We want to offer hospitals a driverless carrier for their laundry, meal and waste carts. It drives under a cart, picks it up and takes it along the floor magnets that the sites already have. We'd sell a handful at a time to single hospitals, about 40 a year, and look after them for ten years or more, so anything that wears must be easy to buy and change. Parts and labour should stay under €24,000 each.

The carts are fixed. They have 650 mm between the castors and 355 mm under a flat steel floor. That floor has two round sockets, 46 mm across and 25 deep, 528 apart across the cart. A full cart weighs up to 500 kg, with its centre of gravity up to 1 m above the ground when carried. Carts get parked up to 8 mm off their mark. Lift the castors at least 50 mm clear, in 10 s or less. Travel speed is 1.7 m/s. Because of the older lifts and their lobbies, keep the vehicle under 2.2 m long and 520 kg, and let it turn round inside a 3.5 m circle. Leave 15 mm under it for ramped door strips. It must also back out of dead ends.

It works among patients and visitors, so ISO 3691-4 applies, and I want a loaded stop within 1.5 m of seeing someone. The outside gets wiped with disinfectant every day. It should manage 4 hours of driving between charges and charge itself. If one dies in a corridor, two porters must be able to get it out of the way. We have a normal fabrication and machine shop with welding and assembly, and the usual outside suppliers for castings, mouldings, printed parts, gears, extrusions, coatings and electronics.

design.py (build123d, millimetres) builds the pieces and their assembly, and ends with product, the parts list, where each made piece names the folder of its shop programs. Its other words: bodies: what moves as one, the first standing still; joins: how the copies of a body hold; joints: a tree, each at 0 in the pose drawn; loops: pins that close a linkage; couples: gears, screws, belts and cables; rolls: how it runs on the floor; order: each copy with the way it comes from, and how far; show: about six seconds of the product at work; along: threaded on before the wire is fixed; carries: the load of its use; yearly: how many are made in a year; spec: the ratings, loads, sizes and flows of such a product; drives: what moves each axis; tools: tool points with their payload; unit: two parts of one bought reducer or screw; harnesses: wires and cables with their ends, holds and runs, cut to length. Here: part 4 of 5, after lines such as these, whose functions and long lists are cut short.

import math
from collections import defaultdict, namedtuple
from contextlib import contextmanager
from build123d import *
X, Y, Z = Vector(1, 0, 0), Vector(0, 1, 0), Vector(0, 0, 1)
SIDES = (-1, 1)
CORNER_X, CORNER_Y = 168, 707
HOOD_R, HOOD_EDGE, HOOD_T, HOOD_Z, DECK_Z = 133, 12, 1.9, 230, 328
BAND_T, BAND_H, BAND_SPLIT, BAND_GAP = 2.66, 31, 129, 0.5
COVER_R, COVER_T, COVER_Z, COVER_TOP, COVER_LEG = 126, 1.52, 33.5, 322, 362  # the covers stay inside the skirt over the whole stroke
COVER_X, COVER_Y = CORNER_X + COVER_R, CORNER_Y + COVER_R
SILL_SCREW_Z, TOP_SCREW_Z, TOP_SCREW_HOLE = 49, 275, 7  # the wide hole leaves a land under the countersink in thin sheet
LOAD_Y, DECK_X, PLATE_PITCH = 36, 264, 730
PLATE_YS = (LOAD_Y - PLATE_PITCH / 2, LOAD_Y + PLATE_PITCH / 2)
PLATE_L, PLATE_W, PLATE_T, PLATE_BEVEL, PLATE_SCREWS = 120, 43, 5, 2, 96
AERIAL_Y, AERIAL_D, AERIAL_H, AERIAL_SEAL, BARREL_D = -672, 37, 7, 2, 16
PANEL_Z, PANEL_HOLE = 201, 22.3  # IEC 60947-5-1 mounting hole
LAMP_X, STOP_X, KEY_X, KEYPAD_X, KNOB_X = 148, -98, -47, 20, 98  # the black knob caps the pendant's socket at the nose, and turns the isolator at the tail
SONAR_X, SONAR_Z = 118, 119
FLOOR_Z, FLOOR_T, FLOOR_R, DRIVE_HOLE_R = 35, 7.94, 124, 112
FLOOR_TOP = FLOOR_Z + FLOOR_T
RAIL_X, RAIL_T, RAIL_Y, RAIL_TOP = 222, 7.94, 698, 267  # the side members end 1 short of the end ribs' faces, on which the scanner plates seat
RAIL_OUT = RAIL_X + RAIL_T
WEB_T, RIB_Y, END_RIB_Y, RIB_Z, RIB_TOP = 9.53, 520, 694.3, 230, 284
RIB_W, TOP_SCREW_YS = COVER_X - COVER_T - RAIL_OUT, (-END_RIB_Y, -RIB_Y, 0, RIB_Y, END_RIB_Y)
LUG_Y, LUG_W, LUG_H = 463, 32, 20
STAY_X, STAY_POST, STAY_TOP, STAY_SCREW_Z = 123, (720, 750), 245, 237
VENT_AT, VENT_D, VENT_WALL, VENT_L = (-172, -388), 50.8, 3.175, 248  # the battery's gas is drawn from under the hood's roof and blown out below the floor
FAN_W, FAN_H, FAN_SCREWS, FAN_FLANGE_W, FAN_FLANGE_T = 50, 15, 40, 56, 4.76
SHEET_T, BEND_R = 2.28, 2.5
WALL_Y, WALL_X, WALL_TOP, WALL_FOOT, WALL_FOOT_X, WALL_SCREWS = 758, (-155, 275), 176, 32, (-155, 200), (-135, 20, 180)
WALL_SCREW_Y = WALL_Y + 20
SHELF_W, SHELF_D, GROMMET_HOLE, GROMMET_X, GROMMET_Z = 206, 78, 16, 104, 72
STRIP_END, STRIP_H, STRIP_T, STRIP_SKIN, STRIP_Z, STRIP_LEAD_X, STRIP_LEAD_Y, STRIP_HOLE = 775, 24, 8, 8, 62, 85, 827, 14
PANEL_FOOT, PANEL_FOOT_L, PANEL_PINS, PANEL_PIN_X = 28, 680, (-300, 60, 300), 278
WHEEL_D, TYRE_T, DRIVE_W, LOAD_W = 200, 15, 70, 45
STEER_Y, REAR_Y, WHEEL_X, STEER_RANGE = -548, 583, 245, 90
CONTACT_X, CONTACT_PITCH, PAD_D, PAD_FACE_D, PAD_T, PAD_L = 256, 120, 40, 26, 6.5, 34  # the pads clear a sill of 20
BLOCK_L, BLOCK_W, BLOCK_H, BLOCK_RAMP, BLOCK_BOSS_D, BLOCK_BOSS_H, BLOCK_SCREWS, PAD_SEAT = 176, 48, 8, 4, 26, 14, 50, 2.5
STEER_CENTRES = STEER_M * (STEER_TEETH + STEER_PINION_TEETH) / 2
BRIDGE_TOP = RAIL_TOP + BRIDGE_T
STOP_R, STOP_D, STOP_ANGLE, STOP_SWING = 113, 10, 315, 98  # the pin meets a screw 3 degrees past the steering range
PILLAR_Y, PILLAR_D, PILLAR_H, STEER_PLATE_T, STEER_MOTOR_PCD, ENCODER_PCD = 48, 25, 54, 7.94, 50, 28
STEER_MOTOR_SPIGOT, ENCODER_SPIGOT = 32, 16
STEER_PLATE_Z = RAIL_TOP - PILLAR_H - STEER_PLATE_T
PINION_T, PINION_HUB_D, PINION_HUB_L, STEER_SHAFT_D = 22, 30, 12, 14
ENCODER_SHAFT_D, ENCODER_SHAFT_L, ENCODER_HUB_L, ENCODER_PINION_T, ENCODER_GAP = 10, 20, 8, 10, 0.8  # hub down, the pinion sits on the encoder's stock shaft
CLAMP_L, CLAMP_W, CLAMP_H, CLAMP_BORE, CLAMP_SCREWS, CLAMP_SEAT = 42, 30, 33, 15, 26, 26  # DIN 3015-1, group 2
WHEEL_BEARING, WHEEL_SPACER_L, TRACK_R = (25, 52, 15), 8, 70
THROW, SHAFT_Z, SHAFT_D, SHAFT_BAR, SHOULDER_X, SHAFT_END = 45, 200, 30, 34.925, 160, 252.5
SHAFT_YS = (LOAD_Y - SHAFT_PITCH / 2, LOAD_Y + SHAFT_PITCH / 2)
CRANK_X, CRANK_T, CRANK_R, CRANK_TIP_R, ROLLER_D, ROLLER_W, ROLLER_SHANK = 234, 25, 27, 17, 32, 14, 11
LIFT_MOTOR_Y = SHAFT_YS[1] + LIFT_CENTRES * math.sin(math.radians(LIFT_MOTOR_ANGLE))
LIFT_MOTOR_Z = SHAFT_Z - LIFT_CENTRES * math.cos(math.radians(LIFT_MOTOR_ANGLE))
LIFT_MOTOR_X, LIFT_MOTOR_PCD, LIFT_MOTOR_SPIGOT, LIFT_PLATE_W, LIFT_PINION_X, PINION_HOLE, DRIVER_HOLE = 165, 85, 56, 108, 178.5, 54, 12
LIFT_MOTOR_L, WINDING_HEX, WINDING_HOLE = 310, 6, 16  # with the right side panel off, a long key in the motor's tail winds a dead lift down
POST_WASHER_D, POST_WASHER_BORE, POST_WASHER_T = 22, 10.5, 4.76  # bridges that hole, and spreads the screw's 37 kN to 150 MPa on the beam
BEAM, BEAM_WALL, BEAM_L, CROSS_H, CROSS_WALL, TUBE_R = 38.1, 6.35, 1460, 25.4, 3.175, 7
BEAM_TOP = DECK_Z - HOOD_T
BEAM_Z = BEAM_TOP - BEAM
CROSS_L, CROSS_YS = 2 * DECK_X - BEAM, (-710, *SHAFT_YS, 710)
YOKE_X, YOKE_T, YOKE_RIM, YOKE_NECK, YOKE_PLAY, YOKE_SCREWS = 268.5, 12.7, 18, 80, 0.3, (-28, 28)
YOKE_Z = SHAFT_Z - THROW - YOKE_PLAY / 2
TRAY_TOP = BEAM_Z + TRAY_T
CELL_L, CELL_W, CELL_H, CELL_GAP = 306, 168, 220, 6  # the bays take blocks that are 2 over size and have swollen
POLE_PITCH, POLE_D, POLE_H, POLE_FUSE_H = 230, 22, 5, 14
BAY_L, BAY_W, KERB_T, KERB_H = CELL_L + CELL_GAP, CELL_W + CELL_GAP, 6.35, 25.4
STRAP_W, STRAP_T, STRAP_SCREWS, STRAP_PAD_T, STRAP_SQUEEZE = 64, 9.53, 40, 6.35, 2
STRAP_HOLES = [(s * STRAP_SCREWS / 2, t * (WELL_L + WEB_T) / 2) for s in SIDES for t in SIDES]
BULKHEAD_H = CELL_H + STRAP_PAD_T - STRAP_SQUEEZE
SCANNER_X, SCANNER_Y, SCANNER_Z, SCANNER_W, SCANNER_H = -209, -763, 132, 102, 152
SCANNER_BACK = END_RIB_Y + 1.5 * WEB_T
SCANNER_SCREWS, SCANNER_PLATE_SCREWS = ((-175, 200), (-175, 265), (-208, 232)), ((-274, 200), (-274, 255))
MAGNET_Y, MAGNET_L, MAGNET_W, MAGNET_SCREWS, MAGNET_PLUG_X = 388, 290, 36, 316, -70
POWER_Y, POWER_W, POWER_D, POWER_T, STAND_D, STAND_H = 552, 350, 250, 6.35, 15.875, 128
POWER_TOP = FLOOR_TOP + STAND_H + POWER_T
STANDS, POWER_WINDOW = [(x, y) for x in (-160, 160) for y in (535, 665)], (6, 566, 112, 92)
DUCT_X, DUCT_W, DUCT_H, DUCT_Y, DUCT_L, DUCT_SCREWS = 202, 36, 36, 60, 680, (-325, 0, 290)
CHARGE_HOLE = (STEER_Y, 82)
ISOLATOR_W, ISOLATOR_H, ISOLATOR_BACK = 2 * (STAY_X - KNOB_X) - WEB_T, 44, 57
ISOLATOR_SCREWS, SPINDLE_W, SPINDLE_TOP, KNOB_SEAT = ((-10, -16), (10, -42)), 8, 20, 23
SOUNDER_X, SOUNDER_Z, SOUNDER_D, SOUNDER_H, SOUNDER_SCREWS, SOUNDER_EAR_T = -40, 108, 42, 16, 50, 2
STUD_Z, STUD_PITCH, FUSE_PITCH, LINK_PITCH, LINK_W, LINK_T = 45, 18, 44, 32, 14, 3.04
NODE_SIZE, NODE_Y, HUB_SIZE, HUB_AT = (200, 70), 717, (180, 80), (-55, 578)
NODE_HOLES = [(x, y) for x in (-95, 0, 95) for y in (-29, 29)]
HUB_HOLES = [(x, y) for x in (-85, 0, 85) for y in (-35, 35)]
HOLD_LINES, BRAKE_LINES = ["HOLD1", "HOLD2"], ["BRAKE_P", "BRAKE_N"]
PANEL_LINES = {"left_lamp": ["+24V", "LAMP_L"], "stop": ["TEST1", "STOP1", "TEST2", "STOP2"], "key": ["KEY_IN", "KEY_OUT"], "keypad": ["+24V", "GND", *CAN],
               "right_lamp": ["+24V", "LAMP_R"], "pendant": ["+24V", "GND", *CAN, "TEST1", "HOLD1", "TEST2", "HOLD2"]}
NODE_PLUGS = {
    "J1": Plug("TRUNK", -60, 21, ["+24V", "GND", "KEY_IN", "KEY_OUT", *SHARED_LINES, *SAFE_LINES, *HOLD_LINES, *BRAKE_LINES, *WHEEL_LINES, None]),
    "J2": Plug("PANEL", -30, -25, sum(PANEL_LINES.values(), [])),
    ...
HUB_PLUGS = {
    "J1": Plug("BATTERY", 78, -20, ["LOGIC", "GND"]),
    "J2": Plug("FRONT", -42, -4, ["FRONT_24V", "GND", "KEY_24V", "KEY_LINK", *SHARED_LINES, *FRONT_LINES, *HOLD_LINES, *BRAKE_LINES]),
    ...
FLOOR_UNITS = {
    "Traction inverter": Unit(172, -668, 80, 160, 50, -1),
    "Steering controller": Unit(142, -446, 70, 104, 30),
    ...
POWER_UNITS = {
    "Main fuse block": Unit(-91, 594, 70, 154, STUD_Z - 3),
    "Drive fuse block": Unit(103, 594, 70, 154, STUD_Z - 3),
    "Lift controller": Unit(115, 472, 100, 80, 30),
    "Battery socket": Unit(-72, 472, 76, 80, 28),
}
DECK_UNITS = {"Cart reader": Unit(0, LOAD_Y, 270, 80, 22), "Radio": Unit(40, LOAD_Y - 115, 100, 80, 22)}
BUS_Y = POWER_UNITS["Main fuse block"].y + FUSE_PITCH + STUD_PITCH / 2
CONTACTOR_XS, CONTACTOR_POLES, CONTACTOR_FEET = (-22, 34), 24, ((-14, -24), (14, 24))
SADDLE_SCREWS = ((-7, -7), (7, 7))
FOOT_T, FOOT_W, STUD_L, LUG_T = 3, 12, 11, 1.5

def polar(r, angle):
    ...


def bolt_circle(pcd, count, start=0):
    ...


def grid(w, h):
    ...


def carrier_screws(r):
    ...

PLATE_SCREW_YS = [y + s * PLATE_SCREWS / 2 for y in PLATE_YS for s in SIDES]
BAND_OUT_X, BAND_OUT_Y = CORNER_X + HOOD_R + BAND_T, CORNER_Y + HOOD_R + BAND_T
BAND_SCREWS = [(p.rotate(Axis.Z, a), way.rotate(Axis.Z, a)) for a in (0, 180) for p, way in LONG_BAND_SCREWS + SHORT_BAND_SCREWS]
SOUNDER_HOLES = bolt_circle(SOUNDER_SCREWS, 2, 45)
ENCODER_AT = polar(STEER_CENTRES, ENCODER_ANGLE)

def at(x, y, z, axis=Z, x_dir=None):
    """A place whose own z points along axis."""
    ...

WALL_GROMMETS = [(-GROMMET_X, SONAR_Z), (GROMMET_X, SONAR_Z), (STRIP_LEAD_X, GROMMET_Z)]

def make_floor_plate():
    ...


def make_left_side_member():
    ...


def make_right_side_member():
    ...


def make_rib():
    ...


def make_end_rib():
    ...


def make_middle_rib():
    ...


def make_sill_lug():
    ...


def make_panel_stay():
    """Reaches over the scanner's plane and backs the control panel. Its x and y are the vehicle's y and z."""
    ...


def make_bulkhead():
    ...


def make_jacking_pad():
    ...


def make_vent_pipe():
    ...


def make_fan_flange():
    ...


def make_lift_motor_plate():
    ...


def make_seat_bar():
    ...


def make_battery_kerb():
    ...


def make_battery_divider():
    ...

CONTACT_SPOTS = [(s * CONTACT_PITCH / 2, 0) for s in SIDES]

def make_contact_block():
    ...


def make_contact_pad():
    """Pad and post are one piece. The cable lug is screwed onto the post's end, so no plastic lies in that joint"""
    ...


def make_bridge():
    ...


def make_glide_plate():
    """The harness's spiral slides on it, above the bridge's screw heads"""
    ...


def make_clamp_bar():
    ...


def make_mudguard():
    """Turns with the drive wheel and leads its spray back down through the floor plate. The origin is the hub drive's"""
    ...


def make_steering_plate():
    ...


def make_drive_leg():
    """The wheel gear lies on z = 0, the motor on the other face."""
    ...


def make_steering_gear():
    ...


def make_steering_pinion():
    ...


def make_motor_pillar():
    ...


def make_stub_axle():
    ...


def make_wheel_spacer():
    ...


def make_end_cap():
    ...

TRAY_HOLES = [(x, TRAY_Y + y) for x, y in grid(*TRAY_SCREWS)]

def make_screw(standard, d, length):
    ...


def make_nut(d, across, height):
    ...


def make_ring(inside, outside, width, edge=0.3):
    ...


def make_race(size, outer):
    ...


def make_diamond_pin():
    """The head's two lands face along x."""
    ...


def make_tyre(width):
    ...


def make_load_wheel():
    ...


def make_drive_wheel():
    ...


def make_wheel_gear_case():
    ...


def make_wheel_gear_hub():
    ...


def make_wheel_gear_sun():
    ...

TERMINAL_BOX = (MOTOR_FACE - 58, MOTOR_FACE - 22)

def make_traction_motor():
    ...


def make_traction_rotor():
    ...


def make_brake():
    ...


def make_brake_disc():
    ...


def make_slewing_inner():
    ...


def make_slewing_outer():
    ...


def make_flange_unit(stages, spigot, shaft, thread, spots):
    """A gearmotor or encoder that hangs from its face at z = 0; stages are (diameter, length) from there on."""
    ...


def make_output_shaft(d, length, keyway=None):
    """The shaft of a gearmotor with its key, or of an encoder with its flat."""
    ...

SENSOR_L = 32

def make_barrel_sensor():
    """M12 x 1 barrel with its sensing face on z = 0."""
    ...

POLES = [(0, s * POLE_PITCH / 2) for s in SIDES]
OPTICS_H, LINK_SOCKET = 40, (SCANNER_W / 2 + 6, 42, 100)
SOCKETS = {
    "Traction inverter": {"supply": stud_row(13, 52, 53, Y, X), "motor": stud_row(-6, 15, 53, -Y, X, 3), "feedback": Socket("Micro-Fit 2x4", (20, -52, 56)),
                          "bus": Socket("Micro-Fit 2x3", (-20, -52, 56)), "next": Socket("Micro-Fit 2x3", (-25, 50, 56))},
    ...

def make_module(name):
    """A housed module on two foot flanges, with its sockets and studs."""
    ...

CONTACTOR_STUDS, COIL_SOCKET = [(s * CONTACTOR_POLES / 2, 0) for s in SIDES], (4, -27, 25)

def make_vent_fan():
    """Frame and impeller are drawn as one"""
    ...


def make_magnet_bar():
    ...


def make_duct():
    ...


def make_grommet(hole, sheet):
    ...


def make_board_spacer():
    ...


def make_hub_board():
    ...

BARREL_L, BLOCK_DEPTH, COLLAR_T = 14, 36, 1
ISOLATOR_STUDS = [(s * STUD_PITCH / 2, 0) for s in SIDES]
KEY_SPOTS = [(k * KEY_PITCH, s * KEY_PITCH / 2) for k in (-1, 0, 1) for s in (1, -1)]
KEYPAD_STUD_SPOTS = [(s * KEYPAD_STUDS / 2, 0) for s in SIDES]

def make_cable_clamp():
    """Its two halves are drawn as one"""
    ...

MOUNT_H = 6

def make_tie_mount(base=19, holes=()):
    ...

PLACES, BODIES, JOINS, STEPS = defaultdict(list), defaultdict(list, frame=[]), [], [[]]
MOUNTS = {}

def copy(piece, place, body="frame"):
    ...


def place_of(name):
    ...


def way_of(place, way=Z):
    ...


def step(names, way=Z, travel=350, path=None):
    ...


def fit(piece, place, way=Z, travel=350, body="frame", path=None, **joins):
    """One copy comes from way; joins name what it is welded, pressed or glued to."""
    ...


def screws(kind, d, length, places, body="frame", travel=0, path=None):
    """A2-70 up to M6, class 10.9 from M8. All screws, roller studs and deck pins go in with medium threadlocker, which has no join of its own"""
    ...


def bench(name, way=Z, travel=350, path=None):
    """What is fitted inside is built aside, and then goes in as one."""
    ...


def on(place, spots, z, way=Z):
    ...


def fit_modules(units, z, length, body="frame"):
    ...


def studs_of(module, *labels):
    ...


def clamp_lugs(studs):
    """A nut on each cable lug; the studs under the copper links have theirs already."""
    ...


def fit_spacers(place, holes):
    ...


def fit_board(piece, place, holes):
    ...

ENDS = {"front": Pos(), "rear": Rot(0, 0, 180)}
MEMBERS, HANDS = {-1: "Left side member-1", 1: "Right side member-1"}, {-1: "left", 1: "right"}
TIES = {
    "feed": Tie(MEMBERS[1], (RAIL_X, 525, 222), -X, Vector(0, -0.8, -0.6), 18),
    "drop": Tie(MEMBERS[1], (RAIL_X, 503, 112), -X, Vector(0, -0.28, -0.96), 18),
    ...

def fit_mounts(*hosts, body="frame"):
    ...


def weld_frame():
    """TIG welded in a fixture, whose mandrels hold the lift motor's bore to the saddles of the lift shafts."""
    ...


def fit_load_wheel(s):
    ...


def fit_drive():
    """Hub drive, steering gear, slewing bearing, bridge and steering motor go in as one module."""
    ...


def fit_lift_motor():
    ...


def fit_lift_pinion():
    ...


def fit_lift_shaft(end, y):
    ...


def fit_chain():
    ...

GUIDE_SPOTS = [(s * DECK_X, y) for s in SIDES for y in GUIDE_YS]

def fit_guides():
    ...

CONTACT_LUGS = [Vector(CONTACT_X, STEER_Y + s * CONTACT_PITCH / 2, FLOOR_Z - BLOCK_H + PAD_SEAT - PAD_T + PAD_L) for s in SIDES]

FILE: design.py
def fit_floor_electrics():
    for side in ENDS.values():
        for y in PANEL_PINS:
            fit("Dowel 6x12", side * Pos(PANEL_PIN_X, y, FLOOR_TOP - 12), Z, 20, press=["Floor plate-1"])
    for s in SIDES:
        duct = Pos(s * DUCT_X, DUCT_Y, FLOOR_TOP)
        fit("Duct", duct)
        screws("Cap", 5, 8, on(duct, [(0, y) for y in DUCT_SCREWS], 2))
    fit_mounts(*MEMBERS.values(), "Duct-1", "Duct-2", "Floor plate-1")
    fan = Pos(*VENT_AT, FLOOR_TOP + VENT_L + FAN_FLANGE_T)
    fit("Vent fan", fan, Z, 30)
    screws("Cap", 3, 20, on(fan, grid(FAN_SCREWS, FAN_SCREWS), FAN_H))
    fit("Magnet bar", Pos(0, MAGNET_Y, FLOOR_TOP))
    screws("Cap", 5, 8, [Pos(s * MAGNET_SCREWS / 2, MAGNET_Y, FLOOR_TOP + FOOT_T) for s in SIDES])
    holder = at(CONTACT_X, STEER_Y, FLOOR_Z - BLOCK_H, Z, Y)
    with bench("charging contacts", -Z, 30):
        fit("Contact block", holder)
        step([copy("Contact pad", place) for place in on(holder, CONTACT_SPOTS, PAD_SEAT - PAD_T)], -Z, 40)
        step([copy("Barrel nut", place) for place in on(holder, CONTACT_SPOTS, BLOCK_H + BLOCK_BOSS_H)], Z, 25)
    screws("Sunk", 6, 16, on(holder, [(s * BLOCK_SCREWS / 2, 0) for s in SIDES], 0, -Z))
    screws("Cap", 6, 12, [Pos(lug + Z * LUG_T) for lug in CONTACT_LUGS])
    fit("Large grommet", at(RAIL_OUT + 2, *CHARGE_HOLE, -X), X, 20)
    fit_modules(FLOOR_UNITS, FLOOR_TOP, 8)
    fit_spacers(Pos(*HUB_AT, FLOOR_TOP), HUB_HOLES)
    fit_board("Hub board", Pos(*HUB_AT, FLOOR_TOP), HUB_HOLES)
    clamp_lugs(studs_of("Charge relay") + studs_of("Traction inverter", "supply"))


def fit_power_plate():
    screws("Set", 6, 20, on(Pos(), STANDS, FLOOR_Z + 20))
    step([copy("Stand", place) for place in on(Pos(), STANDS, FLOOR_TOP)])
    with bench("power plate"):
        plate = fit("Power plate", Pos(0, POWER_Y, POWER_TOP - POWER_T))
        fit_mounts(plate)
        fit_modules(POWER_UNITS, POWER_TOP, 10)
        for x in CONTACTOR_XS:
            fit("Contactor", Pos(x, BUS_Y, POWER_TOP))
            screws("Cap", 5, 10, on(Pos(x, BUS_Y, POWER_TOP), CONTACTOR_FEET, FOOT_T))
        links = [Pos(sum(CONTACTOR_XS) / 2 + k * (LINK_PITCH + CONTACTOR_POLES), BUS_Y, POWER_TOP + STUD_Z) for k in (-1, 0, 1)]
        step([copy("Copper link", link) for link in links], Z, 20)
        step([copy("Nut M6", link * Pos(s * LINK_PITCH / 2, 0, LINK_T)) for link in links for s in SIDES], Z, 20)
    screws("Cap", 6, 16, on(Pos(), STANDS, POWER_TOP))
    clamp_lugs(studs_of("Main fuse block") + studs_of("Drive fuse block"))
    step([copy("Nut M6", place) for place in on(ISOLATOR, ISOLATOR_STUDS, -ISOLATOR_BACK - LUG_T, -Z)], -Y, 15)
    close_poles(0, 7)


ISOLATOR = ENDS["rear"] * at(KNOB_X, -COVER_Y, PANEL_Z, -Y)


def fit_isolator():
    fit("Isolator", ISOLATOR, X, 30)
    screws("Sunk", 6, 16, [ISOLATOR * at(ISOLATOR_W / 2 + WEB_T, y, z, X) for y, z in ISOLATOR_SCREWS])


def fit_isolator_knob():
    """It goes on after the rear cover, and comes off before it."""
    fit("Isolator knob", ISOLATOR, Y, 30)
    screws("Cap", 3, 8, [ISOLATOR * Pos(0, 0, KNOB_SEAT)], travel=20)


POLE_WAYS, FUSED_POLE = (Y, -Y, Y, -X, X, Y, -Y, Vector(0.6, 0.8, 0)), 4


def battery_poles():
    """The faces under the lugs, from the plus pole through the series to the minus pole; each cable leaves along x."""
    spots = [pole.position for cell in PLACES["Battery"] for pole in on(cell, POLES[::-1], CELL_H + POLE_H)]
    spots[FUSED_POLE] += Z * POLE_FUSE_H
    return [at(*spot, Z, way) for spot, way in zip(spots, POLE_WAYS)]


def pole_of(k):
    return "Pole fuse-1" if k == FUSED_POLE else f"Battery-{k // 2 + 1}"


def close_poles(*numbers):
    poles = battery_poles()
    for k in numbers:
        fit("Nut M8", poles[k] * Pos(0, 0, LUG_T), Z, 15)
        fit("Pole boot", poles[k] * Pos(0, 0, -POLE_H), Z, 25, press=[pole_of(k)])


def fit_end_electrics(name, end):
    shelf = end * Pos(0, -NODE_Y, WALL_TOP)
    with bench(f"{name} wall", way_of(end, -Y), 180):
        fit("End wall", end * Pos(0, -WALL_Y, FLOOR_TOP))
        fit_spacers(shelf, NODE_HOLES)
        step([copy("Nut M3", place) for place in on(shelf, NODE_HOLES, -SHEET_T, -Z)], -Z, 10)
        sounder = end * at(SOUNDER_X, -WALL_Y, SOUNDER_Z, -Y)  # it is heard through the scanner's slot
        fit("Sounder", sounder, way_of(sounder), 30)
        screws("Cap", 3, 6, on(sounder, SOUNDER_HOLES, SOUNDER_EAR_T))
    screws("Button", 5, 8, on(end, [(x, -WALL_SCREW_Y) for x in WALL_SCREWS], FLOOR_TOP + SHEET_T))
    step([copy("Grommet", end * at(x, -WALL_Y - 2, z, Y)) for x, z in WALL_GROMMETS], way_of(end, -Y), 15)
    fit_board("Node board", shelf, NODE_HOLES)
    plate = end * at(0, WEB_T - SCANNER_BACK, 0, -Y)
    with bench(f"{name} scanner"):
        fit("Scanner plate", plate)
        step([copy(piece, end * Pos(SCANNER_X, SCANNER_Y, SCANNER_Z)) for piece in ("Scanner", "Scanner optics")], way_of(plate), 20)
        screws("Cap", 6, 16, on(plate, SCANNER_SCREWS, 0, -Z))
    screws("Cap", 6, 20, on(plate, SCANNER_PLATE_SCREWS, WEB_T))


def fit_battery():
    """In series from the rear right block round to the rear left; each block's plus pole is on its own +y."""
    for s, t in ((1, 1), (1, -1), (-1, -1), (-1, 1)):
        fit("Battery", at(s * (BAY_W + KERB_T) / 2, LOAD_Y + t * (BAY_L + KERB_T) / 2, FLOOR_TOP, Z, s * X))
    fit("Pole fuse", battery_poles()[FUSED_POLE] * Pos(0, 0, -POLE_FUSE_H), Z, 20)
    strap = Pos(0, LOAD_Y, FLOOR_TOP + BULKHEAD_H)
    with bench("battery strap"):
        steel = fit("Battery strap", strap)
        fit("Battery pad", strap * Pos(0, 0, -STRAP_PAD_T), -Z, 10, glue=[steel])
        fit_mounts(steel)
    screws("Cap", 6, 20, on(strap, STRAP_HOLES, STRAP_T))
    close_poles(*range(1, 7))


ROLLERS = {f"{end} {HANDS[s]} roller": (f"{end} cranks", at(s * (CRANK_X + CRANK_T), y, SHAFT_Z - THROW, s * X)) for end, y in zip(ENDS, SHAFT_YS) for s in SIDES}


def fit_deck_frame():
    """TIG welded with the beams clamped to a flat table, so that the faces for the posts and yokes lie in one plane."""
    with bench("deck frame", Z, 220):
        beams = [fit("Left deck beam", Pos(-DECK_X, 0, BEAM_Z + BEAM / 2), body="deck")]
        members = [fit("Cross member", at(0, y, BEAM_TOP - CROSS_H / 2, Z, Y), body="deck", weld=beams) for y in CROSS_YS]
        beams.append(fit("Right deck beam", Pos(DECK_X, 0, BEAM_Z + BEAM / 2), X, 50, "deck", weld=members))
        for x, y in TRAY_HOLES:
            fit("Tray lug", at(x, y, BEAM_Z - WEB_T, Z, X * x), -Z, 50, "deck", weld=[beams[x > 0]])
        fit("Aerial lug", Pos(0, AERIAL_Y, BEAM_TOP - WEB_T), Y, 50, "deck", weld=members[:1])
        yokes = [at(s * YOKE_X - YOKE_T / 2, y, YOKE_Z, X) for s in SIDES for y in SHAFT_YS]
        step([copy("Yoke", yoke, "deck") for yoke in yokes], -Z, 50)
        screws("Cap", 6, 16, [Pos(s * YOKE_X, y + u, BEAM_Z + BEAM_WALL) for s in SIDES for y in SHAFT_YS for u in YOKE_SCREWS], "deck", 60)
        aerial = fit("Aerial", Pos(0, AERIAL_Y, BEAM_TOP), Z, 30, "deck")
        fit("Barrel nut", at(0, AERIAL_Y, BEAM_TOP - WEB_T, -Z), -Z, 20, "deck")
        fit("Aerial seal", Pos(0, AERIAL_Y, BEAM_TOP + AERIAL_SEAL / 2), Z, 20, "deck", press=[aerial])
        for s, beam in zip(SIDES, beams):
            for t in SIDES:
                fit("Tube plug", at(s * DECK_X, t * BEAM_L / 2, BEAM_Z + BEAM / 2, t * Y), t * Y, 20, "deck", press=[beam])
        tray = fit("Reader tray", Pos(0, 0, BEAM_Z), Z, 60, "deck")
        screws("Cap", 6, 16, on(Pos(), TRAY_HOLES, TRAY_TOP), "deck")
        fit_modules(DECK_UNITS, TRAY_TOP, 10, "deck")
        fit_mounts(tray, *beams, *members, body="deck")
    for name, (cranks, place) in ROLLERS.items():
        step([copy("Roller stud", place, cranks), copy("Roller", place, name)], way_of(place), 50)
    step([copy("Post washer", place, "deck") for place in on(Pos(), GUIDE_SPOTS, BEAM_Z + BEAM_WALL)], Z, 50)
    screws("Cap", 10, 30, on(Pos(), GUIDE_SPOTS, BEAM_Z + BEAM_WALL + POST_WASHER_T), "deck", 70)


def fit_end_cover(name, end):
    """Cover, panel and bumper slide on and off as one."""
    out, nose, face = way_of(end, -Y), end * Pos(0, -CORNER_Y, 0), end * at(0, -COVER_Y, 0, -Y)
    with bench(f"{name} cover", out, 520):
        fit("End cover", nose)
        with bench(f"{name} bumper", out, 120):
            strip = fit("Bumper switch", nose)
            foam = fit("Bumper", nose, out, 120, overmould=[strip])
            fit("Bumper carrier", nose, -out, 120, glue=[foam])
        for spot, way in carrier_screws(COVER_R - COVER_T - 0.03):
            screws("Cap", 5, 6, [nose * at(*spot, -way, Z)])
        fit("Button collar", face * Pos(STOP_X, PANEL_Z), out, 20)
        for x, z, parts, behind in ((-LAMP_X, 0, ["Lamp"], "Lamp block"), (STOP_X, COLLAR_T, ["Stop button"], "Switch block"),
                                    (KEY_X, 0, ["Key switch", "Key cylinder"], "Switch block"), (LAMP_X, 0, ["Lamp"], "Lamp block")):
            step([copy(part, face * Pos(x, PANEL_Z, z)) for part in parts], out, 30)
            fit(behind, face * Pos(x, PANEL_Z, -COVER_T), -out, 30)
        if name == "front":
            step([copy(part, face * Pos(KNOB_X, PANEL_Z)) for part in ("Pendant socket", "Socket cap")], out, 30)
            fit("Socket nut", face * at(KNOB_X, PANEL_Z, -COVER_T, -Z), -out, 20)
        keypad = face * Pos(KEYPAD_X, PANEL_Z)
        step([copy("Keypad", keypad)] + [copy(key, keypad * Pos(*spot)) for key, spot in zip(["Run key", "Fault key"] + 4 * ["Function key"], KEY_SPOTS)], out, 40)
        step([copy("Nut M4", place) for place in on(keypad, KEYPAD_STUD_SPOTS, -COVER_T, -Z)], -out, 15)
        sonars = [(s * SONAR_X, SONAR_Z) for s in SIDES]
        step([copy("Sonar", place) for place in on(face, sonars, 0)], out, 30)
        step([copy("Barrel nut", place) for place in on(face, sonars, -COVER_T, -Z)], -out, 20)
    screws("Button", 4, 10, [face * Pos(s * STAY_X, STAY_SCREW_Z) for s in SIDES])


def fit_side_panel(side):
    fit("Side panel", side * Pos(COVER_X, 0, 0), path=[[0, 0, -6], tuple(way_of(side, X) * 50)])
    screws("Sunk", 4, 12, [side * at(COVER_X + COVER_T, y, TOP_SCREW_Z, X) for y in TOP_SCREW_YS])  # flush, as the skirt passes over them
    screws("Button", 6, 10, [side * at(COVER_X, s * LUG_Y, SILL_SCREW_Z, X) for s in SIDES])


def fit_hood():
    rim = Pos(0, 0, HOOD_Z)
    with bench("hood", Z, 120):
        hood = fit("Hood", rim, body="deck")
        corners = [fit("Hood corner", rim * Pos(s * CORNER_X, t * CORNER_Y) * Rot(0, 0, 90 * k), Vector(s, t).normalized(), 60, "deck", weld=[hood])
                   for k, (s, t) in enumerate(((1, 1), (-1, 1), (-1, -1), (1, -1)))]
        for end, corner in zip(ENDS.values(), corners[::-2]):
            fit("Hood filler", end * rim * Pos(CORNER_X, -CORNER_Y), way_of(end, X), 60, "deck", weld=[hood, corner])
        fit("Reader window", Pos(0, LOAD_Y, BEAM_TOP), -Z, 120, "deck", glue=[hood])
        for end in ENDS.values():
            fit("Long band", end * rim, way_of(end, X), 200, "deck")
            fit("Short band", end * rim * at(0, BAND_T - BAND_OUT_Y, BAND_H / 2, -Y), way_of(end, -Y), 20, "deck")
        for out in (X, -X, Y, -Y):  # four turns of thread in the skirt carry the light band; a nut would foul the covers
            screws("Sunk", 3, 5, [rim * at(*p, out) for p, way in BAND_SCREWS if way.dot(out) < -0.9], "deck")
    step([copy("Deck plate", at(s * DECK_X, y, DECK_Z, Z, Y), "deck") for s in SIDES for y in PLATE_YS], Z, 20)
    screws("Sunk", 6, 16, [Pos(s * DECK_X, y, DECK_Z + PLATE_T) for s in SIDES for y in PLATE_SCREW_YS], "deck")
    step([copy("Deck pin", Pos(s * DECK_X, LOAD_Y, DECK_Z), "deck") for s in SIDES], Z, 20)


weld_frame()
fit_floor_electrics()
fit_lift_motor()
fit_drive()
fit_guides()
for label, shaft_y in zip(ENDS, SHAFT_YS):
    fit_lift_shaft(label, shaft_y)
fit_lift_pinion()
fit_chain()
for hand in SIDES:
    fit_load_wheel(hand)
for label, half_turn in ENDS.items():
    fit_end_electrics(label, half_turn)
fit_isolator()
fit_battery()
fit_deck_frame()
fit_power_plate()
for label, half_turn in ENDS.items():
    fit_end_cover(label, half_turn)
fit_isolator_knob()
for half_turn in ENDS.values():
    fit_side_panel(half_turn)
fit_hood()


# Wiring
#
# Battery rail: four 6 V blocks with a 100 A fuse in the middle of the string, 24 V, 48 A, through the SB175 plug and the isolator on the tail panel to the main fuse block.
#   Charge branch, 35 A: floor contacts > charge relay > 50 A fuse (Feeders). The safety controller holds the relay in only at a station, at rest, with the deck down
#     and the vent fan running, and lets the vehicle drive only when the mirror contact shows it open. A stop or a key drops it, and the pads are dead.
#   Drive rail, 45 A: 60 A fuse > contactors K1 and K2 in series, with nothing across either > drive fuse block (Feeders, Lift supply).
#     For the first second of ENABLE the inverter precharges the rail from its logic supply; then K1 and K2 close. The rail supplies
#     the traction inverter, 36 A > motor, encoder and thermistor (Traction motor);
#     the steering controller, 7 A > motor and Hall sensors (Steering motor), absolute encoder (Steering encoder);
#     the lift controller, 11 A with 500 kg and 18 A at most, never while driving > motor, brake and encoder (Lift motor).
#       A lift switch trips about 6 mm before each end; from there the controller counts the cranks on to their dead centre.
#   Logic rail, 24 V, 4.4 A: 7.5 A fuse > converter > hub board, which protects it six ways with self-resetting fuses. It supplies
#     the computer with gyro and radio, the safety controller, the cart reader, the magnet bar, the vent fan and both lift switches (Signal loom);
#     the two node boards (Signal loom, Rear trunk), and through each its scanner, bumper strip, panel, sonars and sounder;
#     the steering switch on the front node, and both wheel encoders on the rear one;
#     the traction brake, 1.1 A. Its only feed is the safety controller's output, which switches and tests both poles, BRAKE_P and BRAKE_N.
#   Key line, ahead of the converter. The converter runs only with both keys at "on", and cuts off at 22 V; without it K1 and K2 are open and both brakes are closed.
# Stop buttons and bumper strips have two channels each, fed by the safety controller's pulses TEST1 and TEST2. They and the scanners' outputs
# go straight back to it. It drops K1, K2, ENABLE and the brake's two poles, and both brakes close.
# Over each scanner's safe data link it picks one of 16 field sets: by speed and curve from the wheel encoders, by load from both lift switches, and for docking only under 0.3 m/s.
# WARN slows the vehicle before a field trips. The sounders announce every start, reversal, pivot and stroke of the deck.
# A pendant in the nose's socket steers, drives, lowers the deck or frees the brake, only while its two-channel button (HOLD1, HOLD2) is held, and under 0.3 m/s.
# The deck moves only while the fields before both panels are clear. With a cart, the speed in curves is held to 0.5 m/s2 sideways.

PLAIN_COLOURS = ("red", "blue", "white", "green", "yellow", "grey", "pink", "brown", "black", "violet", "orange")
COLOURS = PLAIN_COLOURS + tuple(f"{ground}-{stripe}" for ground in ("white", "brown") for stripe in ("green", "yellow", "blue", "grey", "pink", "red"))
HARNESSES = []
# Free lengths of each harness's runs, in their order
CUT_LENGTHS = {
    "Battery link 1": [67], "Battery link 2": [62, 99], "Battery link 3": [67], "Battery lead": [92, 175, 135], "Main supply": [63, 114, 101, 235, 160], "Isolator return": [195], "Minus link": [130],
    "Feeders": [148, 120, 310, 120, 150, 600, 155, 160, 135, 130, 140], "Charging contacts": [135, 135, 64, 64], "Lift supply": [150], "Logic supply": [220],
    "Converter": [100], "Traction motor": [260, 530, 135, 135, 110, 185], "Steering motor": [80], "Steering encoder": [80], "Lift motor": [115, 135, 145, 200],
    "Inverter bus": [255], "Steering bus": [150, 235], "Lift bus": [340],
    "Signal loom": [220, 114, 102, 107, 150, 255, 300, 150, 150, 210, 205, 355, 165, 100, 105, 105, 240, 96, 130, 110, 90, 245, 80, 165, 210, 78, 100, 125, 210],
    "Rear scanner link": [345], "Front sounder": [230], "Rear sounder": [230], "Rear trunk": [355],
    "Safety inputs": [135], "Safety outputs": [135], "Computer": [155], "Gyro": [135], "Contactors": [85, 80, 85], "Steering switch": [180],
    "Left wheel encoder": [255], "Right wheel encoder": [330], "Aerial": [245, 190, 105, 105, 180, 120], "Front panel": [55, 60, 90, 115, 65, 110, 115, 105, 110],
    "Front left sonar": [230], "Front right sonar": [230], "Front bumper": [300], "Front scanner": [120], "Rear panel": [55, 60, 90, 115, 65, 110, 230],
    "Rear left sonar": [230], "Rear right sonar": [230], "Rear bumper": [300], "Rear scanner": [120],
}


def terminal(name, by, spot, out, row=None, **more):
    return {"on": name, "by": by, "at": tuple(spot), "out": tuple(out), **({"row": tuple(row)} if row else {}), **more}


def socket(module, label):
    by, spot, out, row, pitch, studs = SOCKETS[module][label]
    origin = place_of(module + "-1").position
    pins = {str(k): tuple(origin + stud) for k, stud in enumerate(studs, 1)}
    return terminal(module + "-1", by, origin + spot, out, row, **({"pins": pins} if pins else {"pitch": pitch} if pitch else {"keyed": "labelled"}))


def header(name, ref, **more):
    return {"board": name, "ref": ref, **more}


def tie(label, way=1):
    _, spot, normal, along, bundle, _ = TIES[label]
    return {"tie": MOUNTS[spot], "at": tuple(Vector(spot) + normal * (MOUNT_H + bundle / 2 + 0.3)), "along": tuple(along * way)}


def clamp(number):
    place = PLACES["Cable clamp"][number - 1]
    return {"by": f"Cable clamp-{number}", "at": tuple(place.position + Z * CLAMP_H / 2), "along": tuple(way_of(place, Y))}


def on_power_plate(end):
    """An end that is led up past the power plate and closed once that is in."""
    return {**end, "after": "@power plate"}


def breakout(spot, along):
    return {"at": spot, "along": tuple(along)}


def harness(name, after, ends, runs, holds=None, **conductors):
    """A run lists ends, holds and leading points; its cut lengths go in before each stretch."""
    lengths, laid = iter(CUT_LENGTHS.get(name, ())), []
    for run in runs:
        stops, more = (run[:-1], run[-1]) if isinstance(run[-1], dict) else (run, {})
        via = [item for stop in stops[:-1] for item in ([stop, next(lengths, 0)] if isinstance(stop, str) else [tuple(stop)])]
        laid.append({"via": via + [stops[-1]], **more})
    HARNESSES.append({"name": name, "after": after, "ends": ends, "holds": holds or {}, "runs": laid, **conductors})


def wires(nets, size, amps, a="a", b="b", first=1, colours=COLOURS):
    return [[net, f"{a}.{first + k}", f"{b}.{k + 1}", f"{size} {colours[k % len(colours)]}", amps] for k, net in enumerate(nets) if net]


def pair(net, size, amps, a="a", b="b"):
    return wires([net, "0V"], size, amps, a, b, colours=("red", "black"))


def cable(kind, d, nets, amps, a="a", b="b", far_nets=None, first=1):
    named = [near if near == far else f"{near}>{far}" for near, far in zip(nets, far_nets or nets)]
    cores = [[net, str(first + k), str(k + 1), COLOURS[k], amps if "24V" in net or net in ("GND", "COIL3", *BRAKE_LINES) else 0.02] for k, net in enumerate(named) if nets[k]]
    return {"kind": kind, "d": d, "from": a, "to": b, "cores": cores}


def lead(name, after, a, b, *via, holds=None, **conductors):
    harness(name, after, {"a": a, "b": b}, [["a", *via, "b"]], holds, **conductors)


def pole(k):
    return terminal(pole_of(k), "ring M8", battery_poles()[k].position, POLE_WAYS[k], Z)


def wire_power():
    for k in (1, 2, 3):
        holds = {"strap": tie("strap")} if k == 2 else {}
        lead(f"Battery link {k}", "@battery strap", pole(2 * k - 1), pole(2 * k), *holds, holds=holds, wires=wires([f"TAP{k}"], "25 mm2 flex", 48, colours=("black",)))
    harness("Battery lead", "@power plate", {"plus": pole(0), "minus": pole(7), "plug": socket("Battery socket", "plug")},
            [["plus", "fork"], ["minus", (-20, 352, 292), "fork"], ["fork", (58, 450, 225), "plug"]], {"fork": breakout((56, 400, 272), (0, 0.9, -0.44))},
            wires=[["BAT", "plus.1", "plug.1", "25 mm2 flex red", 48], ["0V", "minus.1", "plug.2", "25 mm2 flex black", 48]])
    switched = [terminal("Isolator-1", "ring M6", stud.position, Z, -Y) for stud in on(ISOLATOR, ISOLATOR_STUDS, -ISOLATOR_BACK)]
    bus_in = [terminal("Main fuse block-1", "ring M6", stud, out, Z) for stud, out in zip(studs_of("Main fuse block", "in"), (Y, -X))]
    plate_screws = f"Cap screw M6x16-{len(PLACES['Cap screw M6x16'])}"
    harness("Main supply", plate_screws, {"socket": socket("Battery socket", "leads"), "isolator": switched[1], "minus": bus_in[1]},
            [["socket", "plate"], ["plate", "low", "high", (-170, 750, 280), (-120, 772, 275), "isolator"], ["plate", (-172, 595, 215), "minus"]],
            {"plate": tie("supply"), "low": tie("isolator 1"), "high": tie("isolator 2")},
            wires=[["BAT", "socket.1", "isolator.1", "25 mm2 flex red", 48], ["0V", "socket.2", "minus.1", "25 mm2 flex black", 48]])
    lead("Isolator return", "@power plate", switched[0], bus_in[0], (-98, 755, 278), (-116, 715, 255), wires=wires(["BAT_ON"], "25 mm2 flex", 48))
    minus = [terminal(f"{name} fuse block-1", "ring M6", (POWER_UNITS[f"{name} fuse block"].x + s * 25, BUS_Y - STUD_PITCH, POWER_TOP + STUD_Z), s * X, Z) for name, s in (("Main", 1), ("Drive", -1))]
    lead("Minus link", "@power plate", *minus, wires=wires(["0V"], "25 mm2 flex", 45, colours=("black",)))
    contacts = {"pad_plus": terminal("Contact pad-1", "ring M6", CONTACT_LUGS[0], Y, Z), "pad_minus": terminal("Contact pad-2", "ring M6", CONTACT_LUGS[1], -Y, Z)}
    fused = lambda block, way: on_power_plate(socket(f"{block} fuse block", way))
    harness("Feeders", "Hub board-1",
            {"traction_fuse": fused("Drive", "out1"), "steering_fuse": fused("Drive", "out2"), "charge_fuse": fused("Main", "out3"),
             "inverter": socket("Traction inverter", "supply"), "steering": socket("Steering controller", "supply"), "relay": socket("Charge relay", "battery")},
            [["traction_fuse", (195, 600, 235), "feed"], ["steering_fuse", (190, 570, 235), "feed"], ["charge_fuse", (30, 535, 245), (150, 565, 255), "feed"],
             ["feed", "drop", "duct_in"], ["duct_in", "duct_out", {"in": "Duct-2"}], ["duct_out", (185, -305, 85), "relay"],
             ["duct_out", "rise", "rail", (205, -550, 118), "inverter"], ["rise", (190, -425, 145), "steering"]],
            {"feed": tie("feed"), "drop": tie("drop"), "rise": tie("rise"), "duct_in": tie("duct in"), "duct_out": tie("duct out"), "rail": tie("traction")},
            wires=pair("TRACTION", "16 mm2 flex", 36, "traction_fuse", "inverter") + pair("STEERING", "2.5 mm2 flex", 7, "steering_fuse", "steering") + pair("CHARGE", "16 mm2 flex", 35, "charge_fuse", "relay"))
    harness("Charging contacts", "Charge relay-1", {"relay": socket("Charge relay", "contacts"), **contacts},
            [["relay", (195, -380, 76), "rail", (196, -515, 78), "fork"], ["fork", "pad_plus"], ["fork", "pad_minus"]], {"rail": tie("charge"), "fork": breakout((RAIL_OUT, *CHARGE_HOLE), X)},
            wires=[["PAD+", "relay.1", "pad_plus.1", "16 mm2 flex red", 35], ["PAD-", "relay.2", "pad_minus.1", "16 mm2 flex black", 35]])
    lead("Lift supply", "@power plate", socket("Drive fuse block", "out3"), socket("Lift controller", "supply"), (165, 525, 240), (130, 490, 262), wires=pair("LIFT", "AWG12 flex", 18))
    lead("Logic supply", "Hub board-1", fused("Main", "out2"), header("Hub board-1", "J1"), (-15, 580, 222), (20, 556, 175),
         wires=wires(["LOGIC", "0V>GND"], "0.75 mm2 flex", 4.9, colours=("red", "black")))
    lead("Converter", "Hub board-1", socket("Logic converter", "io"), header("Hub board-1", "J11"), (48, 577, 115), wires=wires(HUB_PLUGS["J11"].nets, "0.75 mm2 flex", 4.9))


def wire_motors():
    steered = lambda *spots: [(x, STEER_Y + y, z) for x, y, z in spots]
    riser = steered((-55, 2, 216), (-25, 13, 236), (5, 20, 252), (33, 6, 268), (48, -20, 285), (38, -47, 297))
    spiral = steered(*[(x, y, BRIDGE_TOP + CLAMP_H / 2) for x, y in ((-70, -35), (-98, 25), (-65, 92), (5, 112), (85, 80), (132, 5))])
    harness("Traction motor", "@drive module",
            {"motor": terminal("Traction motor-1", "lead", (TERMINAL_BOX[1], STEER_Y, 207), X, Y), "phases": socket("Traction inverter", "motor"),
             "feedback": socket("Traction inverter", "feedback"), "brake": {**header("Node board-1", "J11"), "after": "Node board-1"}},
            [["motor", *riser, "ring", {"cover": "braid"}], ["ring", *spiral, "bridge", (152, -690, 265), "fork", {"cover": "braid"}],
             ["fork", (166, -698, 120), "phases"], ["fork", "feedback"], ["fork", (140, -690, 170), (112, -684, 205), (85, -703, 232), "brake"]],
            {"ring": clamp(1), "bridge": clamp(2), "fork": breakout((164, -700, 205), -Z)},
            wires=wires("UVW", "10 mm2 flex", 32, "motor", "phases", colours=("brown", "black", "grey"))
            + wires(BRAKE_LINES, "AWG22 flex", 1.1, "motor", "brake", 4),
            cables=[cable("6x0.14 screened twisted-pair robot cable", 5, ["ENC_5V", "ENC_0V", "ENC_A", "ENC_B", "PTC1", "PTC2"], 0.05, "motor", "feedback", first=6)])
    lead("Steering motor", "@drive module", terminal("Steering motor-1", "lead", (STEER_CENTRES, STEER_Y + 28.5, 128), Y, X), socket("Steering controller", "motor"),
         wires=wires(["SU", "SV", "SW"], "AWG16 flex", 7) + wires([None] * 3 + ["HALL_5V", "HALL_0V", "HALL1", "HALL2", "HALL3"], "AWG24", 0.02))
    lead("Steering encoder", "@drive module", terminal("Steering encoder-1", "lead", (ENCODER_AT[0], STEER_Y + ENCODER_AT[1], STEER_PLATE_Z - 42), -Z), socket("Steering controller", "encoder"),
         cables=[cable("6x0.14 screened cable", 4.5, ["+24V", "GND", "CLOCK+", "CLOCK-", "DATA+", "DATA-"], 0.05)])
    tail = lambda y, z: terminal("Lift motor-1", "lead", (LIFT_MOTOR_L - LIFT_MOTOR_X, LIFT_MOTOR_Y + y, LIFT_MOTOR_Z + z), X, Y)
    harness("Lift motor", "@power plate", {"motor": tail(0, 20), "encoder": tail(22, 0), "output": socket("Lift controller", "motor"), "feedback": socket("Lift controller", "encoder")},
            [["motor", "rail"], ["encoder", "rail"], ["rail", (178, 472, 262), "output"], ["rail", (165, 468, 285), "feedback"]], {"rail": tie("lift")},
            wires=wires(["LM+", "LM-"], "2.5 mm2 flex", 12, "motor", "output") + wires([None, None, "LB+", "LB-"], "AWG20", 0.6, "motor", "output"),
            cables=[cable("4x0.14 screened cable", 3.7, ["ENC_5V", "ENC_0V", "ENC_A", "ENC_B"], 0.03, "encoder", "feedback")])
    bus = [cable("5x0.25 twisted-pair cable", 5.5, NODE_PLUGS["J7"].nets, 0.2)]
    lead("Inverter bus", "Node board-1", header("Node board-1", "J7"), socket("Traction inverter", "bus"), (90, -702, 252), (142, -716, 205), cables=bus)
    lead("Steering bus", "Steering controller-1", socket("Traction inverter", "next"), socket("Steering controller", "bus"), (170, -612, 160), "rail", (175, -425, 155), holds={"rail": tie("bus")}, cables=bus)
    lead("Lift bus", "@power plate", header("Node board-2", "J7", keyed="labelled"), socket("Lift controller", "bus"), (-35, 660, 262), (65, 510, 275), cables=bus)

def wire_logic():
    hub = lambda ref: header("Hub board-1", ref)
    nets = {ref: plug.nets for ref, plug in HUB_PLUGS.items()}
    trunk = lambda ref, a, b: cable("20x0.25 twisted-pair cable", 9.1, nets[ref], 1.1, a, b, NODE_PLUGS["J1"].nets)
    link = lambda a, b: cable("2x0.25 screened twisted-pair cable", 4.7, ["LINK_A", "LINK_B"], 0.02, a, b)
    scanners = [terminal(f"Scanner-{k}", "M8 4", (place * Pos(LINK_SOCKET)).position, way_of(place, X)) for k, place in enumerate(PLACES["Scanner"], 1)]
    tail = lambda name: terminal(name, "lead", (place_of(name) * Pos(0, 0, SENSOR_L)).position, way_of(place_of(name)))
    ducted = {"in": "Duct-1"}
    on_pipe = {"tie": "Vent pipe-1", "at": tuple(Vector(*VENT_AT, 245) + Vector(*polar(VENT_D / 2 + 2, 225))), "along": tuple(-Z)}
    harness("Signal loom", "@deck frame",
            {"node": header("Node board-1", "J1"), "reader": socket("Cart reader", "io"), "radio": socket("Radio", "lan"), "down": tail("Proximity switch-2"), "up": tail("Proximity switch-3"),
             "magnets": terminal("Magnet bar-1", "Micro-Fit 2x2", (MAGNET_PLUG_X, MAGNET_Y, FLOOR_TOP + 28), Z, X), "lan": socket("Vehicle computer", "lan"),
             "scanner": scanners[0], "link": socket("Safety controller", "front"), "relay": socket("Charge relay", "coil"),
             "vent": terminal("Vent fan-1", "lead", (place_of("Vent fan-1") * Pos(-FAN_W / 2, 0, 3)).position, -X, Y), **{ref: hub(ref) for ref in ("J2", "J8", "J9", "J10", "J12")}},
            [["node", (-95, -688, 250), (-175, -675, 228), "high", "middle", "rise", "low", "d1"], ["d1", "d2", "d3", "d4", ducted], ["d4", (-192, 535, 85), "fan"],
             ["reader", (-198, -20, 306), "loop_high"], ["radio", (-150, -82, 306), "loop_high"], ["loop_high", (-202, -255, 205), "loop_low", "d2"],
             ["up", (-185, 262, 180), "switch", "d3"], ["down", (-186, 275, 88), "d3"], ["magnets", (-105, 380, 120), (-160, 390, 85), (-192, 418, 74), "d4"],
             ["fan", "J2"], ["fan", "J8"], ["fan", "J9"], ["fan", "J10"], ["fan", (-20, 640, 150), "lan"],
             ["fan", "J12"], ["fan", (-150, 640, 160), "link"], ["scanner", (-92, -700, 222), (-120, -668, 215), (-185, -668, 218), "high"],
             ["vent", (-212, -395, 280), "pipe", "rise"], ["relay", "coil", (-160, -312, 58), (-198, -290, 58), "d1"]],
            {"high": tie("trunk high", -1), "middle": tie("trunk middle", -1), "rise": tie("trunk rise", -1), "low": tie("trunk low", -1), "loop_high": tie("loop high"), "loop_low": tie("loop low"), "switch": tie("switch"),
             "coil": tie("coil", -1), "pipe": on_pipe, **{f"d{k}": tie(f"duct {k}") for k in range(1, 5)}, "fan": breakout((-165, 578, 125), (0.9, 0.3, 0.3))},
            cables=[trunk("J2", "J2", "node"), cable("4x0.25 twisted-pair robot cable", 5, nets["J8"], 0.15, "J8", "reader"), cable("4x0.25 twisted-pair cable", 5, nets["J9"], 0.15, "J9", "magnets"),
                    cable("3x0.14 cable", 3.3, nets["J10"][:3], 0.02, "J10", "down"), cable("3x0.14 cable", 3.3, nets["J10"][3:], 0.02, "J10", "up", first=4),
                    cable("4x0.25 cable", 4.8, nets["J12"][:4], 0.25, "J12", "relay"), cable("3x0.14 cable", 3.3, nets["J12"][4:], 0.05, "J12", "vent", first=5), link("link", "scanner"),
                    {"kind": "Cat6 flex", "d": 5, "from": "lan", "to": "radio", "amps": 0.2}])
    lead("Rear trunk", "Hub board-1", hub("J3"), on_power_plate(header("Node board-2", "J1", keyed="labelled")), (-5, 598, 180), (8, 618, 266), (48, 680, 262), cables=[trunk("J3", "a", "b")])
    lead("Rear scanner link", "@rear scanner", socket("Safety controller", "rear"), scanners[1], (-20, 712, 150), (70, 735, 130), (112, 705, 170), (96, 700, 218), cables=[link("a", "b")])
    lead("Safety inputs", "Hub board-1", hub("J4"), socket("Safety controller", "in"), (-81, 628, 140), wires=wires(nets["J4"], "AWG24", 0.02))
    lead("Safety outputs", "Hub board-1", hub("J5"), socket("Safety controller", "out"), (-121, 628, 140), wires=wires(nets["J5"], "AWG22", 1.1))
    lead("Computer", "Hub board-1", hub("J6"), socket("Vehicle computer", "io"), (-32, 622, 132), wires=wires(nets["J6"], "AWG22", 0.8))
    lead("Gyro", "Gyro-1", socket("Vehicle computer", "gyro"), socket("Gyro", "io"), (120, 708, 130), wires=wires(["PC_24V", "GND", "TXD", "RXD"], "AWG24", 0.05))
    coils = {f"K{k}": on_power_plate(terminal(f"Contactor-{k}", "Micro-Fit 2x2", Vector(x, BUS_Y, POWER_TOP) + COIL_SOCKET, -Y, X, keyed="labelled")) for k, x in enumerate(CONTACTOR_XS, 1)}
    harness("Contactors", "Hub board-1", {"hub": hub("J7"), **coils}, [["hub", "fork"], ["fork", "K1"], ["fork", "K2"]], {"fork": breakout((0, 574, 150), Z)},
            wires=wires(nets["J7"][:4], "AWG22", 0.25, "hub", "K1") + wires(nets["J7"][4:], "AWG22", 0.25, "hub", "K2", 5))
    lead("Steering switch", "Node board-1", tail("Proximity switch-1"), header("Node board-1", "J8"), (72, -645, 312), (45, -678, 275), cables=[cable("3x0.14 cable", 3.3, NODE_PLUGS["J8"].nets[:3], 0.02)])
    for k, (s, ref) in enumerate(zip(SIDES, ("J9", "J8")), 1):
        lead(f"{HANDS[s].capitalize()} wheel encoder", "@power plate", tail(f"Wheel encoder-{k}"), header("Node board-2", ref), (s * 182, 660, 118), (s * 140, 692, 175), (s * 75 - 25, 688, 240),
             cables=[cable("4x0.14 cable", 3.7, NODE_PLUGS[ref].nets, 0.03)])
    ties = {f"t{k}": tie(f"aerial {k}") for k in range(1, 6)}
    lead("Aerial", "@deck frame", socket("Radio", "aerial"), terminal("Aerial-1", "SMA", (0, AERIAL_Y, BEAM_TOP - BARREL_L), -Z, exit=(1, 0, 0)), (190, -100, 308), (228, -165, 308),
         "t1", (232, SHAFT_YS[0], 293), "t2", "t3", "t4", "t5", holds=ties, cables=[{"kind": "coax RG174", "d": 2.8, "from": "a", "to": "b", "amps": 0}])


def wire_end(k, name, end):
    node, cover, title = f"Node board-{k + 1}", f"@{name} cover", name.capitalize()
    spot = lambda x, y, z: (end * Pos(x, y, z)).position
    back = COVER_T + BLOCK_DEPTH - COVER_Y
    blocks = {"left_lamp": (f"Lamp block-{2 * k + 1}", -LAMP_X), "stop": (f"Switch block-{2 * k + 1}", STOP_X), "key": (f"Switch block-{2 * k + 2}", KEY_X),
              "right_lamp": (f"Lamp block-{2 * k + 2}", LAMP_X)}
    ends = {label: terminal(holder, "ferrule", spot(x, back - 8, PANEL_Z + 20), Z, way_of(end, X), pitch=6) for label, (holder, x) in blocks.items()}
    ends |= {"keypad": terminal(f"Keypad-{k + 1}", "lead", spot(KEYPAD_X, 26 - COVER_Y, PANEL_Z), way_of(end, Y)), "plug": header(node, "J2")}
    holds = {"fork": breakout(spot(-30, -750, 255), way_of(end, Vector(0, -0.6, 0.8))), "left": breakout(spot(-70, -785, 272), way_of(end, -X))}
    runs = [["plug", "fork"], ["fork", "left"], ["fork", spot(-38, -790, 262), "key"], ["fork", spot(5, -772, 250), "keypad"], ["left", "stop"], ["left", spot(-STAY_X, -795, 265), "left_lamp"]]
    if name == "front":
        ends["pendant"] = terminal("Pendant socket-1", "lead", spot(KNOB_X, BARREL_L - COVER_Y, PANEL_Z), Y)
        holds["right"] = breakout(spot(70, -785, 272), X)
        runs += [["fork", "right"], ["right", spot(KNOB_X, -785, 230), "pendant"], ["right", spot(STAY_X, -795, 265), "right_lamp"]]
    else:
        runs += [["fork", spot(55, -798, 272), spot(STAY_X, -805, 265), "right_lamp"]]
    loom = []
    for label, nets in PANEL_LINES.items():
        if label in ends:
            loom += wires(nets, "AWG24 flex", 0.05, "plug", label, len(loom) + 1)
    harness(f"{title} panel", cover, ends, runs, holds, wires=loom)
    lead(f"{title} sounder", node, terminal(f"Sounder-{k + 1}", "lead", spot(SOUNDER_X - SOUNDER_D / 2, -WALL_Y - SOUNDER_H / 2, SOUNDER_Z), way_of(end, -X), Z), header(node, "J12"),
         spot(-92, -776, 112), spot(-GROMMET_X, -WALL_Y, SONAR_Z + 3), spot(-110, -746, 150), spot(-108, -750, 205), spot(-80, -750, 226), wires=wires(NODE_PLUGS["J12"].nets, "AWG24", 0.01))
    for j, (s, ref) in enumerate(zip(SIDES, ("J3", "J4")), 1):
        lead(f"{title} {HANDS[s]} sonar", cover, terminal(f"Sonar-{2 * k + j}", "lead", spot(s * SONAR_X, BARREL_L - COVER_Y, SONAR_Z), way_of(end, Y)), header(node, ref),
             spot(s * GROMMET_X, -WALL_Y, SONAR_Z), spot(s * 109, -735, 150), spot(s * 104, -736, 222), cables=[cable("3x0.14 cable", 3.3, NODE_PLUGS[ref].nets, 0.03)])
    lead(f"{title} bumper", cover, terminal(f"Bumper switch-{k + 1}", "lead", spot(STRIP_LEAD_X, -STRIP_LEAD_Y, STRIP_Z), way_of(end, Y)), header(node, "J5"),
         spot(STRIP_LEAD_X, -WALL_Y, GROMMET_Z), spot(98, -735, 105), spot(111, -713, 180), spot(100, -713, 232), cables=[cable("4x0.14 cable", 3.7, NODE_PLUGS["J5"].nets, 0.02)])
    lead(f"{title} scanner", f"@{name} scanner", terminal(f"Scanner-{k + 1}", "lead", spot(SCANNER_X + SCANNER_W / 2, -722, 262), way_of(end, X)), header(node, "J6"),
         cables=[cable("8x0.25 screened twisted-pair cable", 6.9, NODE_PLUGS["J6"].nets, 0.35)])


wire_power()
wire_motors()
wire_logic()
for number, (label, half_turn) in enumerate(ENDS.items()):
    wire_end(number, label, half_turn)


def placed(name, piece):
    return [place * piece for place in PLACES[name]]


if __name__ == "__main__":
    assembly = Compound(children=[
        *placed("Floor plate", make_floor_plate()),  # Floor plate
        *placed("Lift motor plate", make_lift_motor_plate()),  # Lift motor plate
        *placed("Bulkhead", make_bulkhead()),  # Bulkhead
        *placed("Battery kerb", make_battery_kerb()),  # Battery kerb
        *placed("Battery divider", make_battery_divider()),  # Battery divider
        *placed("Left side member", make_left_side_member()),  # Left side member
        *placed("Right side member", make_right_side_member()),  # Right side member
        *placed("End rib", make_end_rib()),  # End rib
        *placed("Rib", make_rib()),  # Rib
        *placed("Middle rib", make_middle_rib()),  # Middle rib
        *placed("Seat bar", make_seat_bar()),  # Seat bar
        *placed("Jacking pad", make_jacking_pad()),  # Jacking pad
        *placed("Vent pipe", make_vent_pipe()),  # Vent pipe
        *placed("Fan flange", make_fan_flange()),  # Fan flange
        *placed("Sill lug", make_sill_lug()),  # Sill lug
        *placed("Panel stay", make_panel_stay()),  # Panel stay
        *placed("Dowel 6x12", make_ring(0, 6, 12)),  # Dowel 6x12
        *placed("Duct", make_duct()),  # Duct
        *placed("Cap screw M5x8", make_screw("ISO4762", 5, 8)),  # Cap screw M5x8
        *placed("Tie mount", make_tie_mount()),  # Tie mount
        *placed("Tie saddle", make_tie_mount(22, SADDLE_SCREWS)),  # Tie saddle
        *placed("Cap screw M3x8", make_screw("ISO4762", 3, 8)),  # Cap screw M3x8
        *placed("Vent fan", make_vent_fan()),  # Vent fan
        *placed("Cap screw M3x20", make_screw("ISO4762", 3, 20)),  # Cap screw M3x20
        *placed("Magnet bar", make_magnet_bar()),  # Magnet bar
        *placed("Contact block", make_contact_block()),  # Contact block
        *placed("Contact pad", make_contact_pad()),  # Contact pad
        *placed("Cap screw M6x12", make_screw("ISO4762", 6, 12)),  # Cap screw M6x12
        *placed("Nut M6", make_nut(6, 10, 5.2)),  # Nut M6
        *placed("Large grommet", make_grommet(32, RAIL_T)),  # Large grommet
        *placed("Traction inverter", make_module("Traction inverter")),  # Traction inverter
        *placed("Steering controller", make_module("Steering controller")),  # Steering controller
        *placed("Charge relay", make_module("Charge relay")),  # Charge relay
        *placed("Safety controller", make_module("Safety controller")),  # Safety controller
        *placed("Vehicle computer", make_module("Vehicle computer")),  # Vehicle computer
        *placed("Logic converter", make_module("Logic converter")),  # Logic converter
        *placed("Gyro", make_module("Gyro")),  # Gyro
        *placed("Board spacer", make_board_spacer()),  # Board spacer
        *placed("Hub board", make_hub_board()),  # Hub board
        *placed("Cap screw M3x6", make_screw("ISO4762", 3, 6)),  # Cap screw M3x6
        *placed("Stub axle", make_stub_axle()),  # Stub axle
        *placed("Cap screw M8x20", make_screw("ISO4762", 8, 20)),  # Cap screw M8x20
        *placed("Load wheel", make_load_wheel()),  # Load wheel
        *placed("Load tyre", make_tyre(LOAD_W)),  # Load tyre
        *placed("Pole ring", make_ring(2 * TRACK_R - 10, 2 * TRACK_R + 10, 3)),  # Pole ring
        *placed("Wheel bearing outer", make_race(WHEEL_BEARING, True)),  # Wheel bearing outer
        *placed("Wheel bearing inner", make_race(WHEEL_BEARING, False)),  # Wheel bearing inner
        *placed("Wheel spacer", make_wheel_spacer()),  # Wheel spacer
        *placed("End cap", make_end_cap()),  # End cap
        *placed("Sunk screw M8x20", make_screw("ISO10642", 8, 20)),  # Sunk screw M8x20
        *placed("Wheel encoder", make_barrel_sensor()),  # Wheel encoder
        *placed("Sensor nut", make_nut(12, 18, 6)),  # Sensor nut
        *placed("Drive leg", make_drive_leg()),  # Drive leg
        *placed("Wheel gear case", make_wheel_gear_case()),  # Wheel gear case
        *placed("Wheel gear hub", make_wheel_gear_hub()),  # Wheel gear hub
        *placed("Wheel gear sun", make_wheel_gear_sun()),  # Wheel gear sun
        *placed("Cap screw M8x25", make_screw("ISO4762", 8, 25)),  # Cap screw M8x25
        *placed("Traction motor", make_traction_motor()),  # Traction motor
        *placed("Traction rotor", make_traction_rotor()),  # Traction rotor
        *placed("Cap screw M6x20", make_screw("ISO4762", 6, 20)),  # Cap screw M6x20
        *placed("Brake", make_brake()),  # Brake
        *placed("Brake disc", make_brake_disc()),  # Brake disc
        *placed("Cap screw M5x30", make_screw("ISO4762", 5, 30)),  # Cap screw M5x30
        *placed("Drive wheel", make_drive_wheel()),  # Drive wheel
        *placed("Drive tyre", make_tyre(DRIVE_W)),  # Drive tyre
        *placed("Mudguard", make_mudguard()),  # Mudguard
        *placed("Button screw M5x12", make_screw("ISO7380", 5, 12)),  # Button screw M5x12
        *placed("Dowel 6x20", make_ring(0, 6, 20)),  # Dowel 6x20
        *placed("Diamond pin", make_diamond_pin()),  # Diamond pin
        *placed("Steering gear", make_steering_gear()),  # Steering gear
        *placed("Stop pin", make_ring(0, STOP_D - 0.022, 30)),  # Stop pin
        *placed("Slewing inner ring", make_slewing_inner()),  # Slewing inner ring
        *placed("Slewing outer ring", make_slewing_outer()),  # Slewing outer ring
        *placed("Bridge", make_bridge()),  # Bridge
        *placed("Clamp bar", make_clamp_bar()),  # Clamp bar
        *placed("Sunk screw M8x50", make_screw("ISO10642", 8, 50)),  # Sunk screw M8x50
        *placed("Button screw M10x30", make_screw("ISO7380", 10, 30)),  # Button screw M10x30
        *placed("Glide plate", make_glide_plate()),  # Glide plate
        *placed("Cable clamp", make_cable_clamp()),  # Cable clamp
        *placed("Cap screw M6x35", make_screw("ISO4762", 6, 35)),  # Cap screw M6x35
        *placed("Motor pillar", make_motor_pillar()),  # Motor pillar
        *placed("Steering plate", make_steering_plate()),  # Steering plate
        *placed("Steering motor", make_flange_unit([(62, 62), (57, 88)], STEER_MOTOR_SPIGOT, STEER_SHAFT_D, 5, bolt_circle(STEER_MOTOR_PCD, 4, 45))),  # Steering motor
        *placed("Steering motor shaft", make_output_shaft(STEER_SHAFT_D, 48, "steering_pinion")),  # Steering motor shaft
        *placed("Sunk screw M5x16", make_screw("ISO10642", 5, 16)),  # Sunk screw M5x16
        *placed("Steering pinion", make_steering_pinion()),  # Steering pinion
        *placed("Set screw M5x8", make_screw("ISO4026", 5, 8)),  # Set screw M5x8
        *placed("Steering encoder", make_flange_unit([(36, 42)], ENCODER_SPIGOT, ENCODER_SHAFT_D, 3, bolt_circle(ENCODER_PCD, 3))),  # Steering encoder
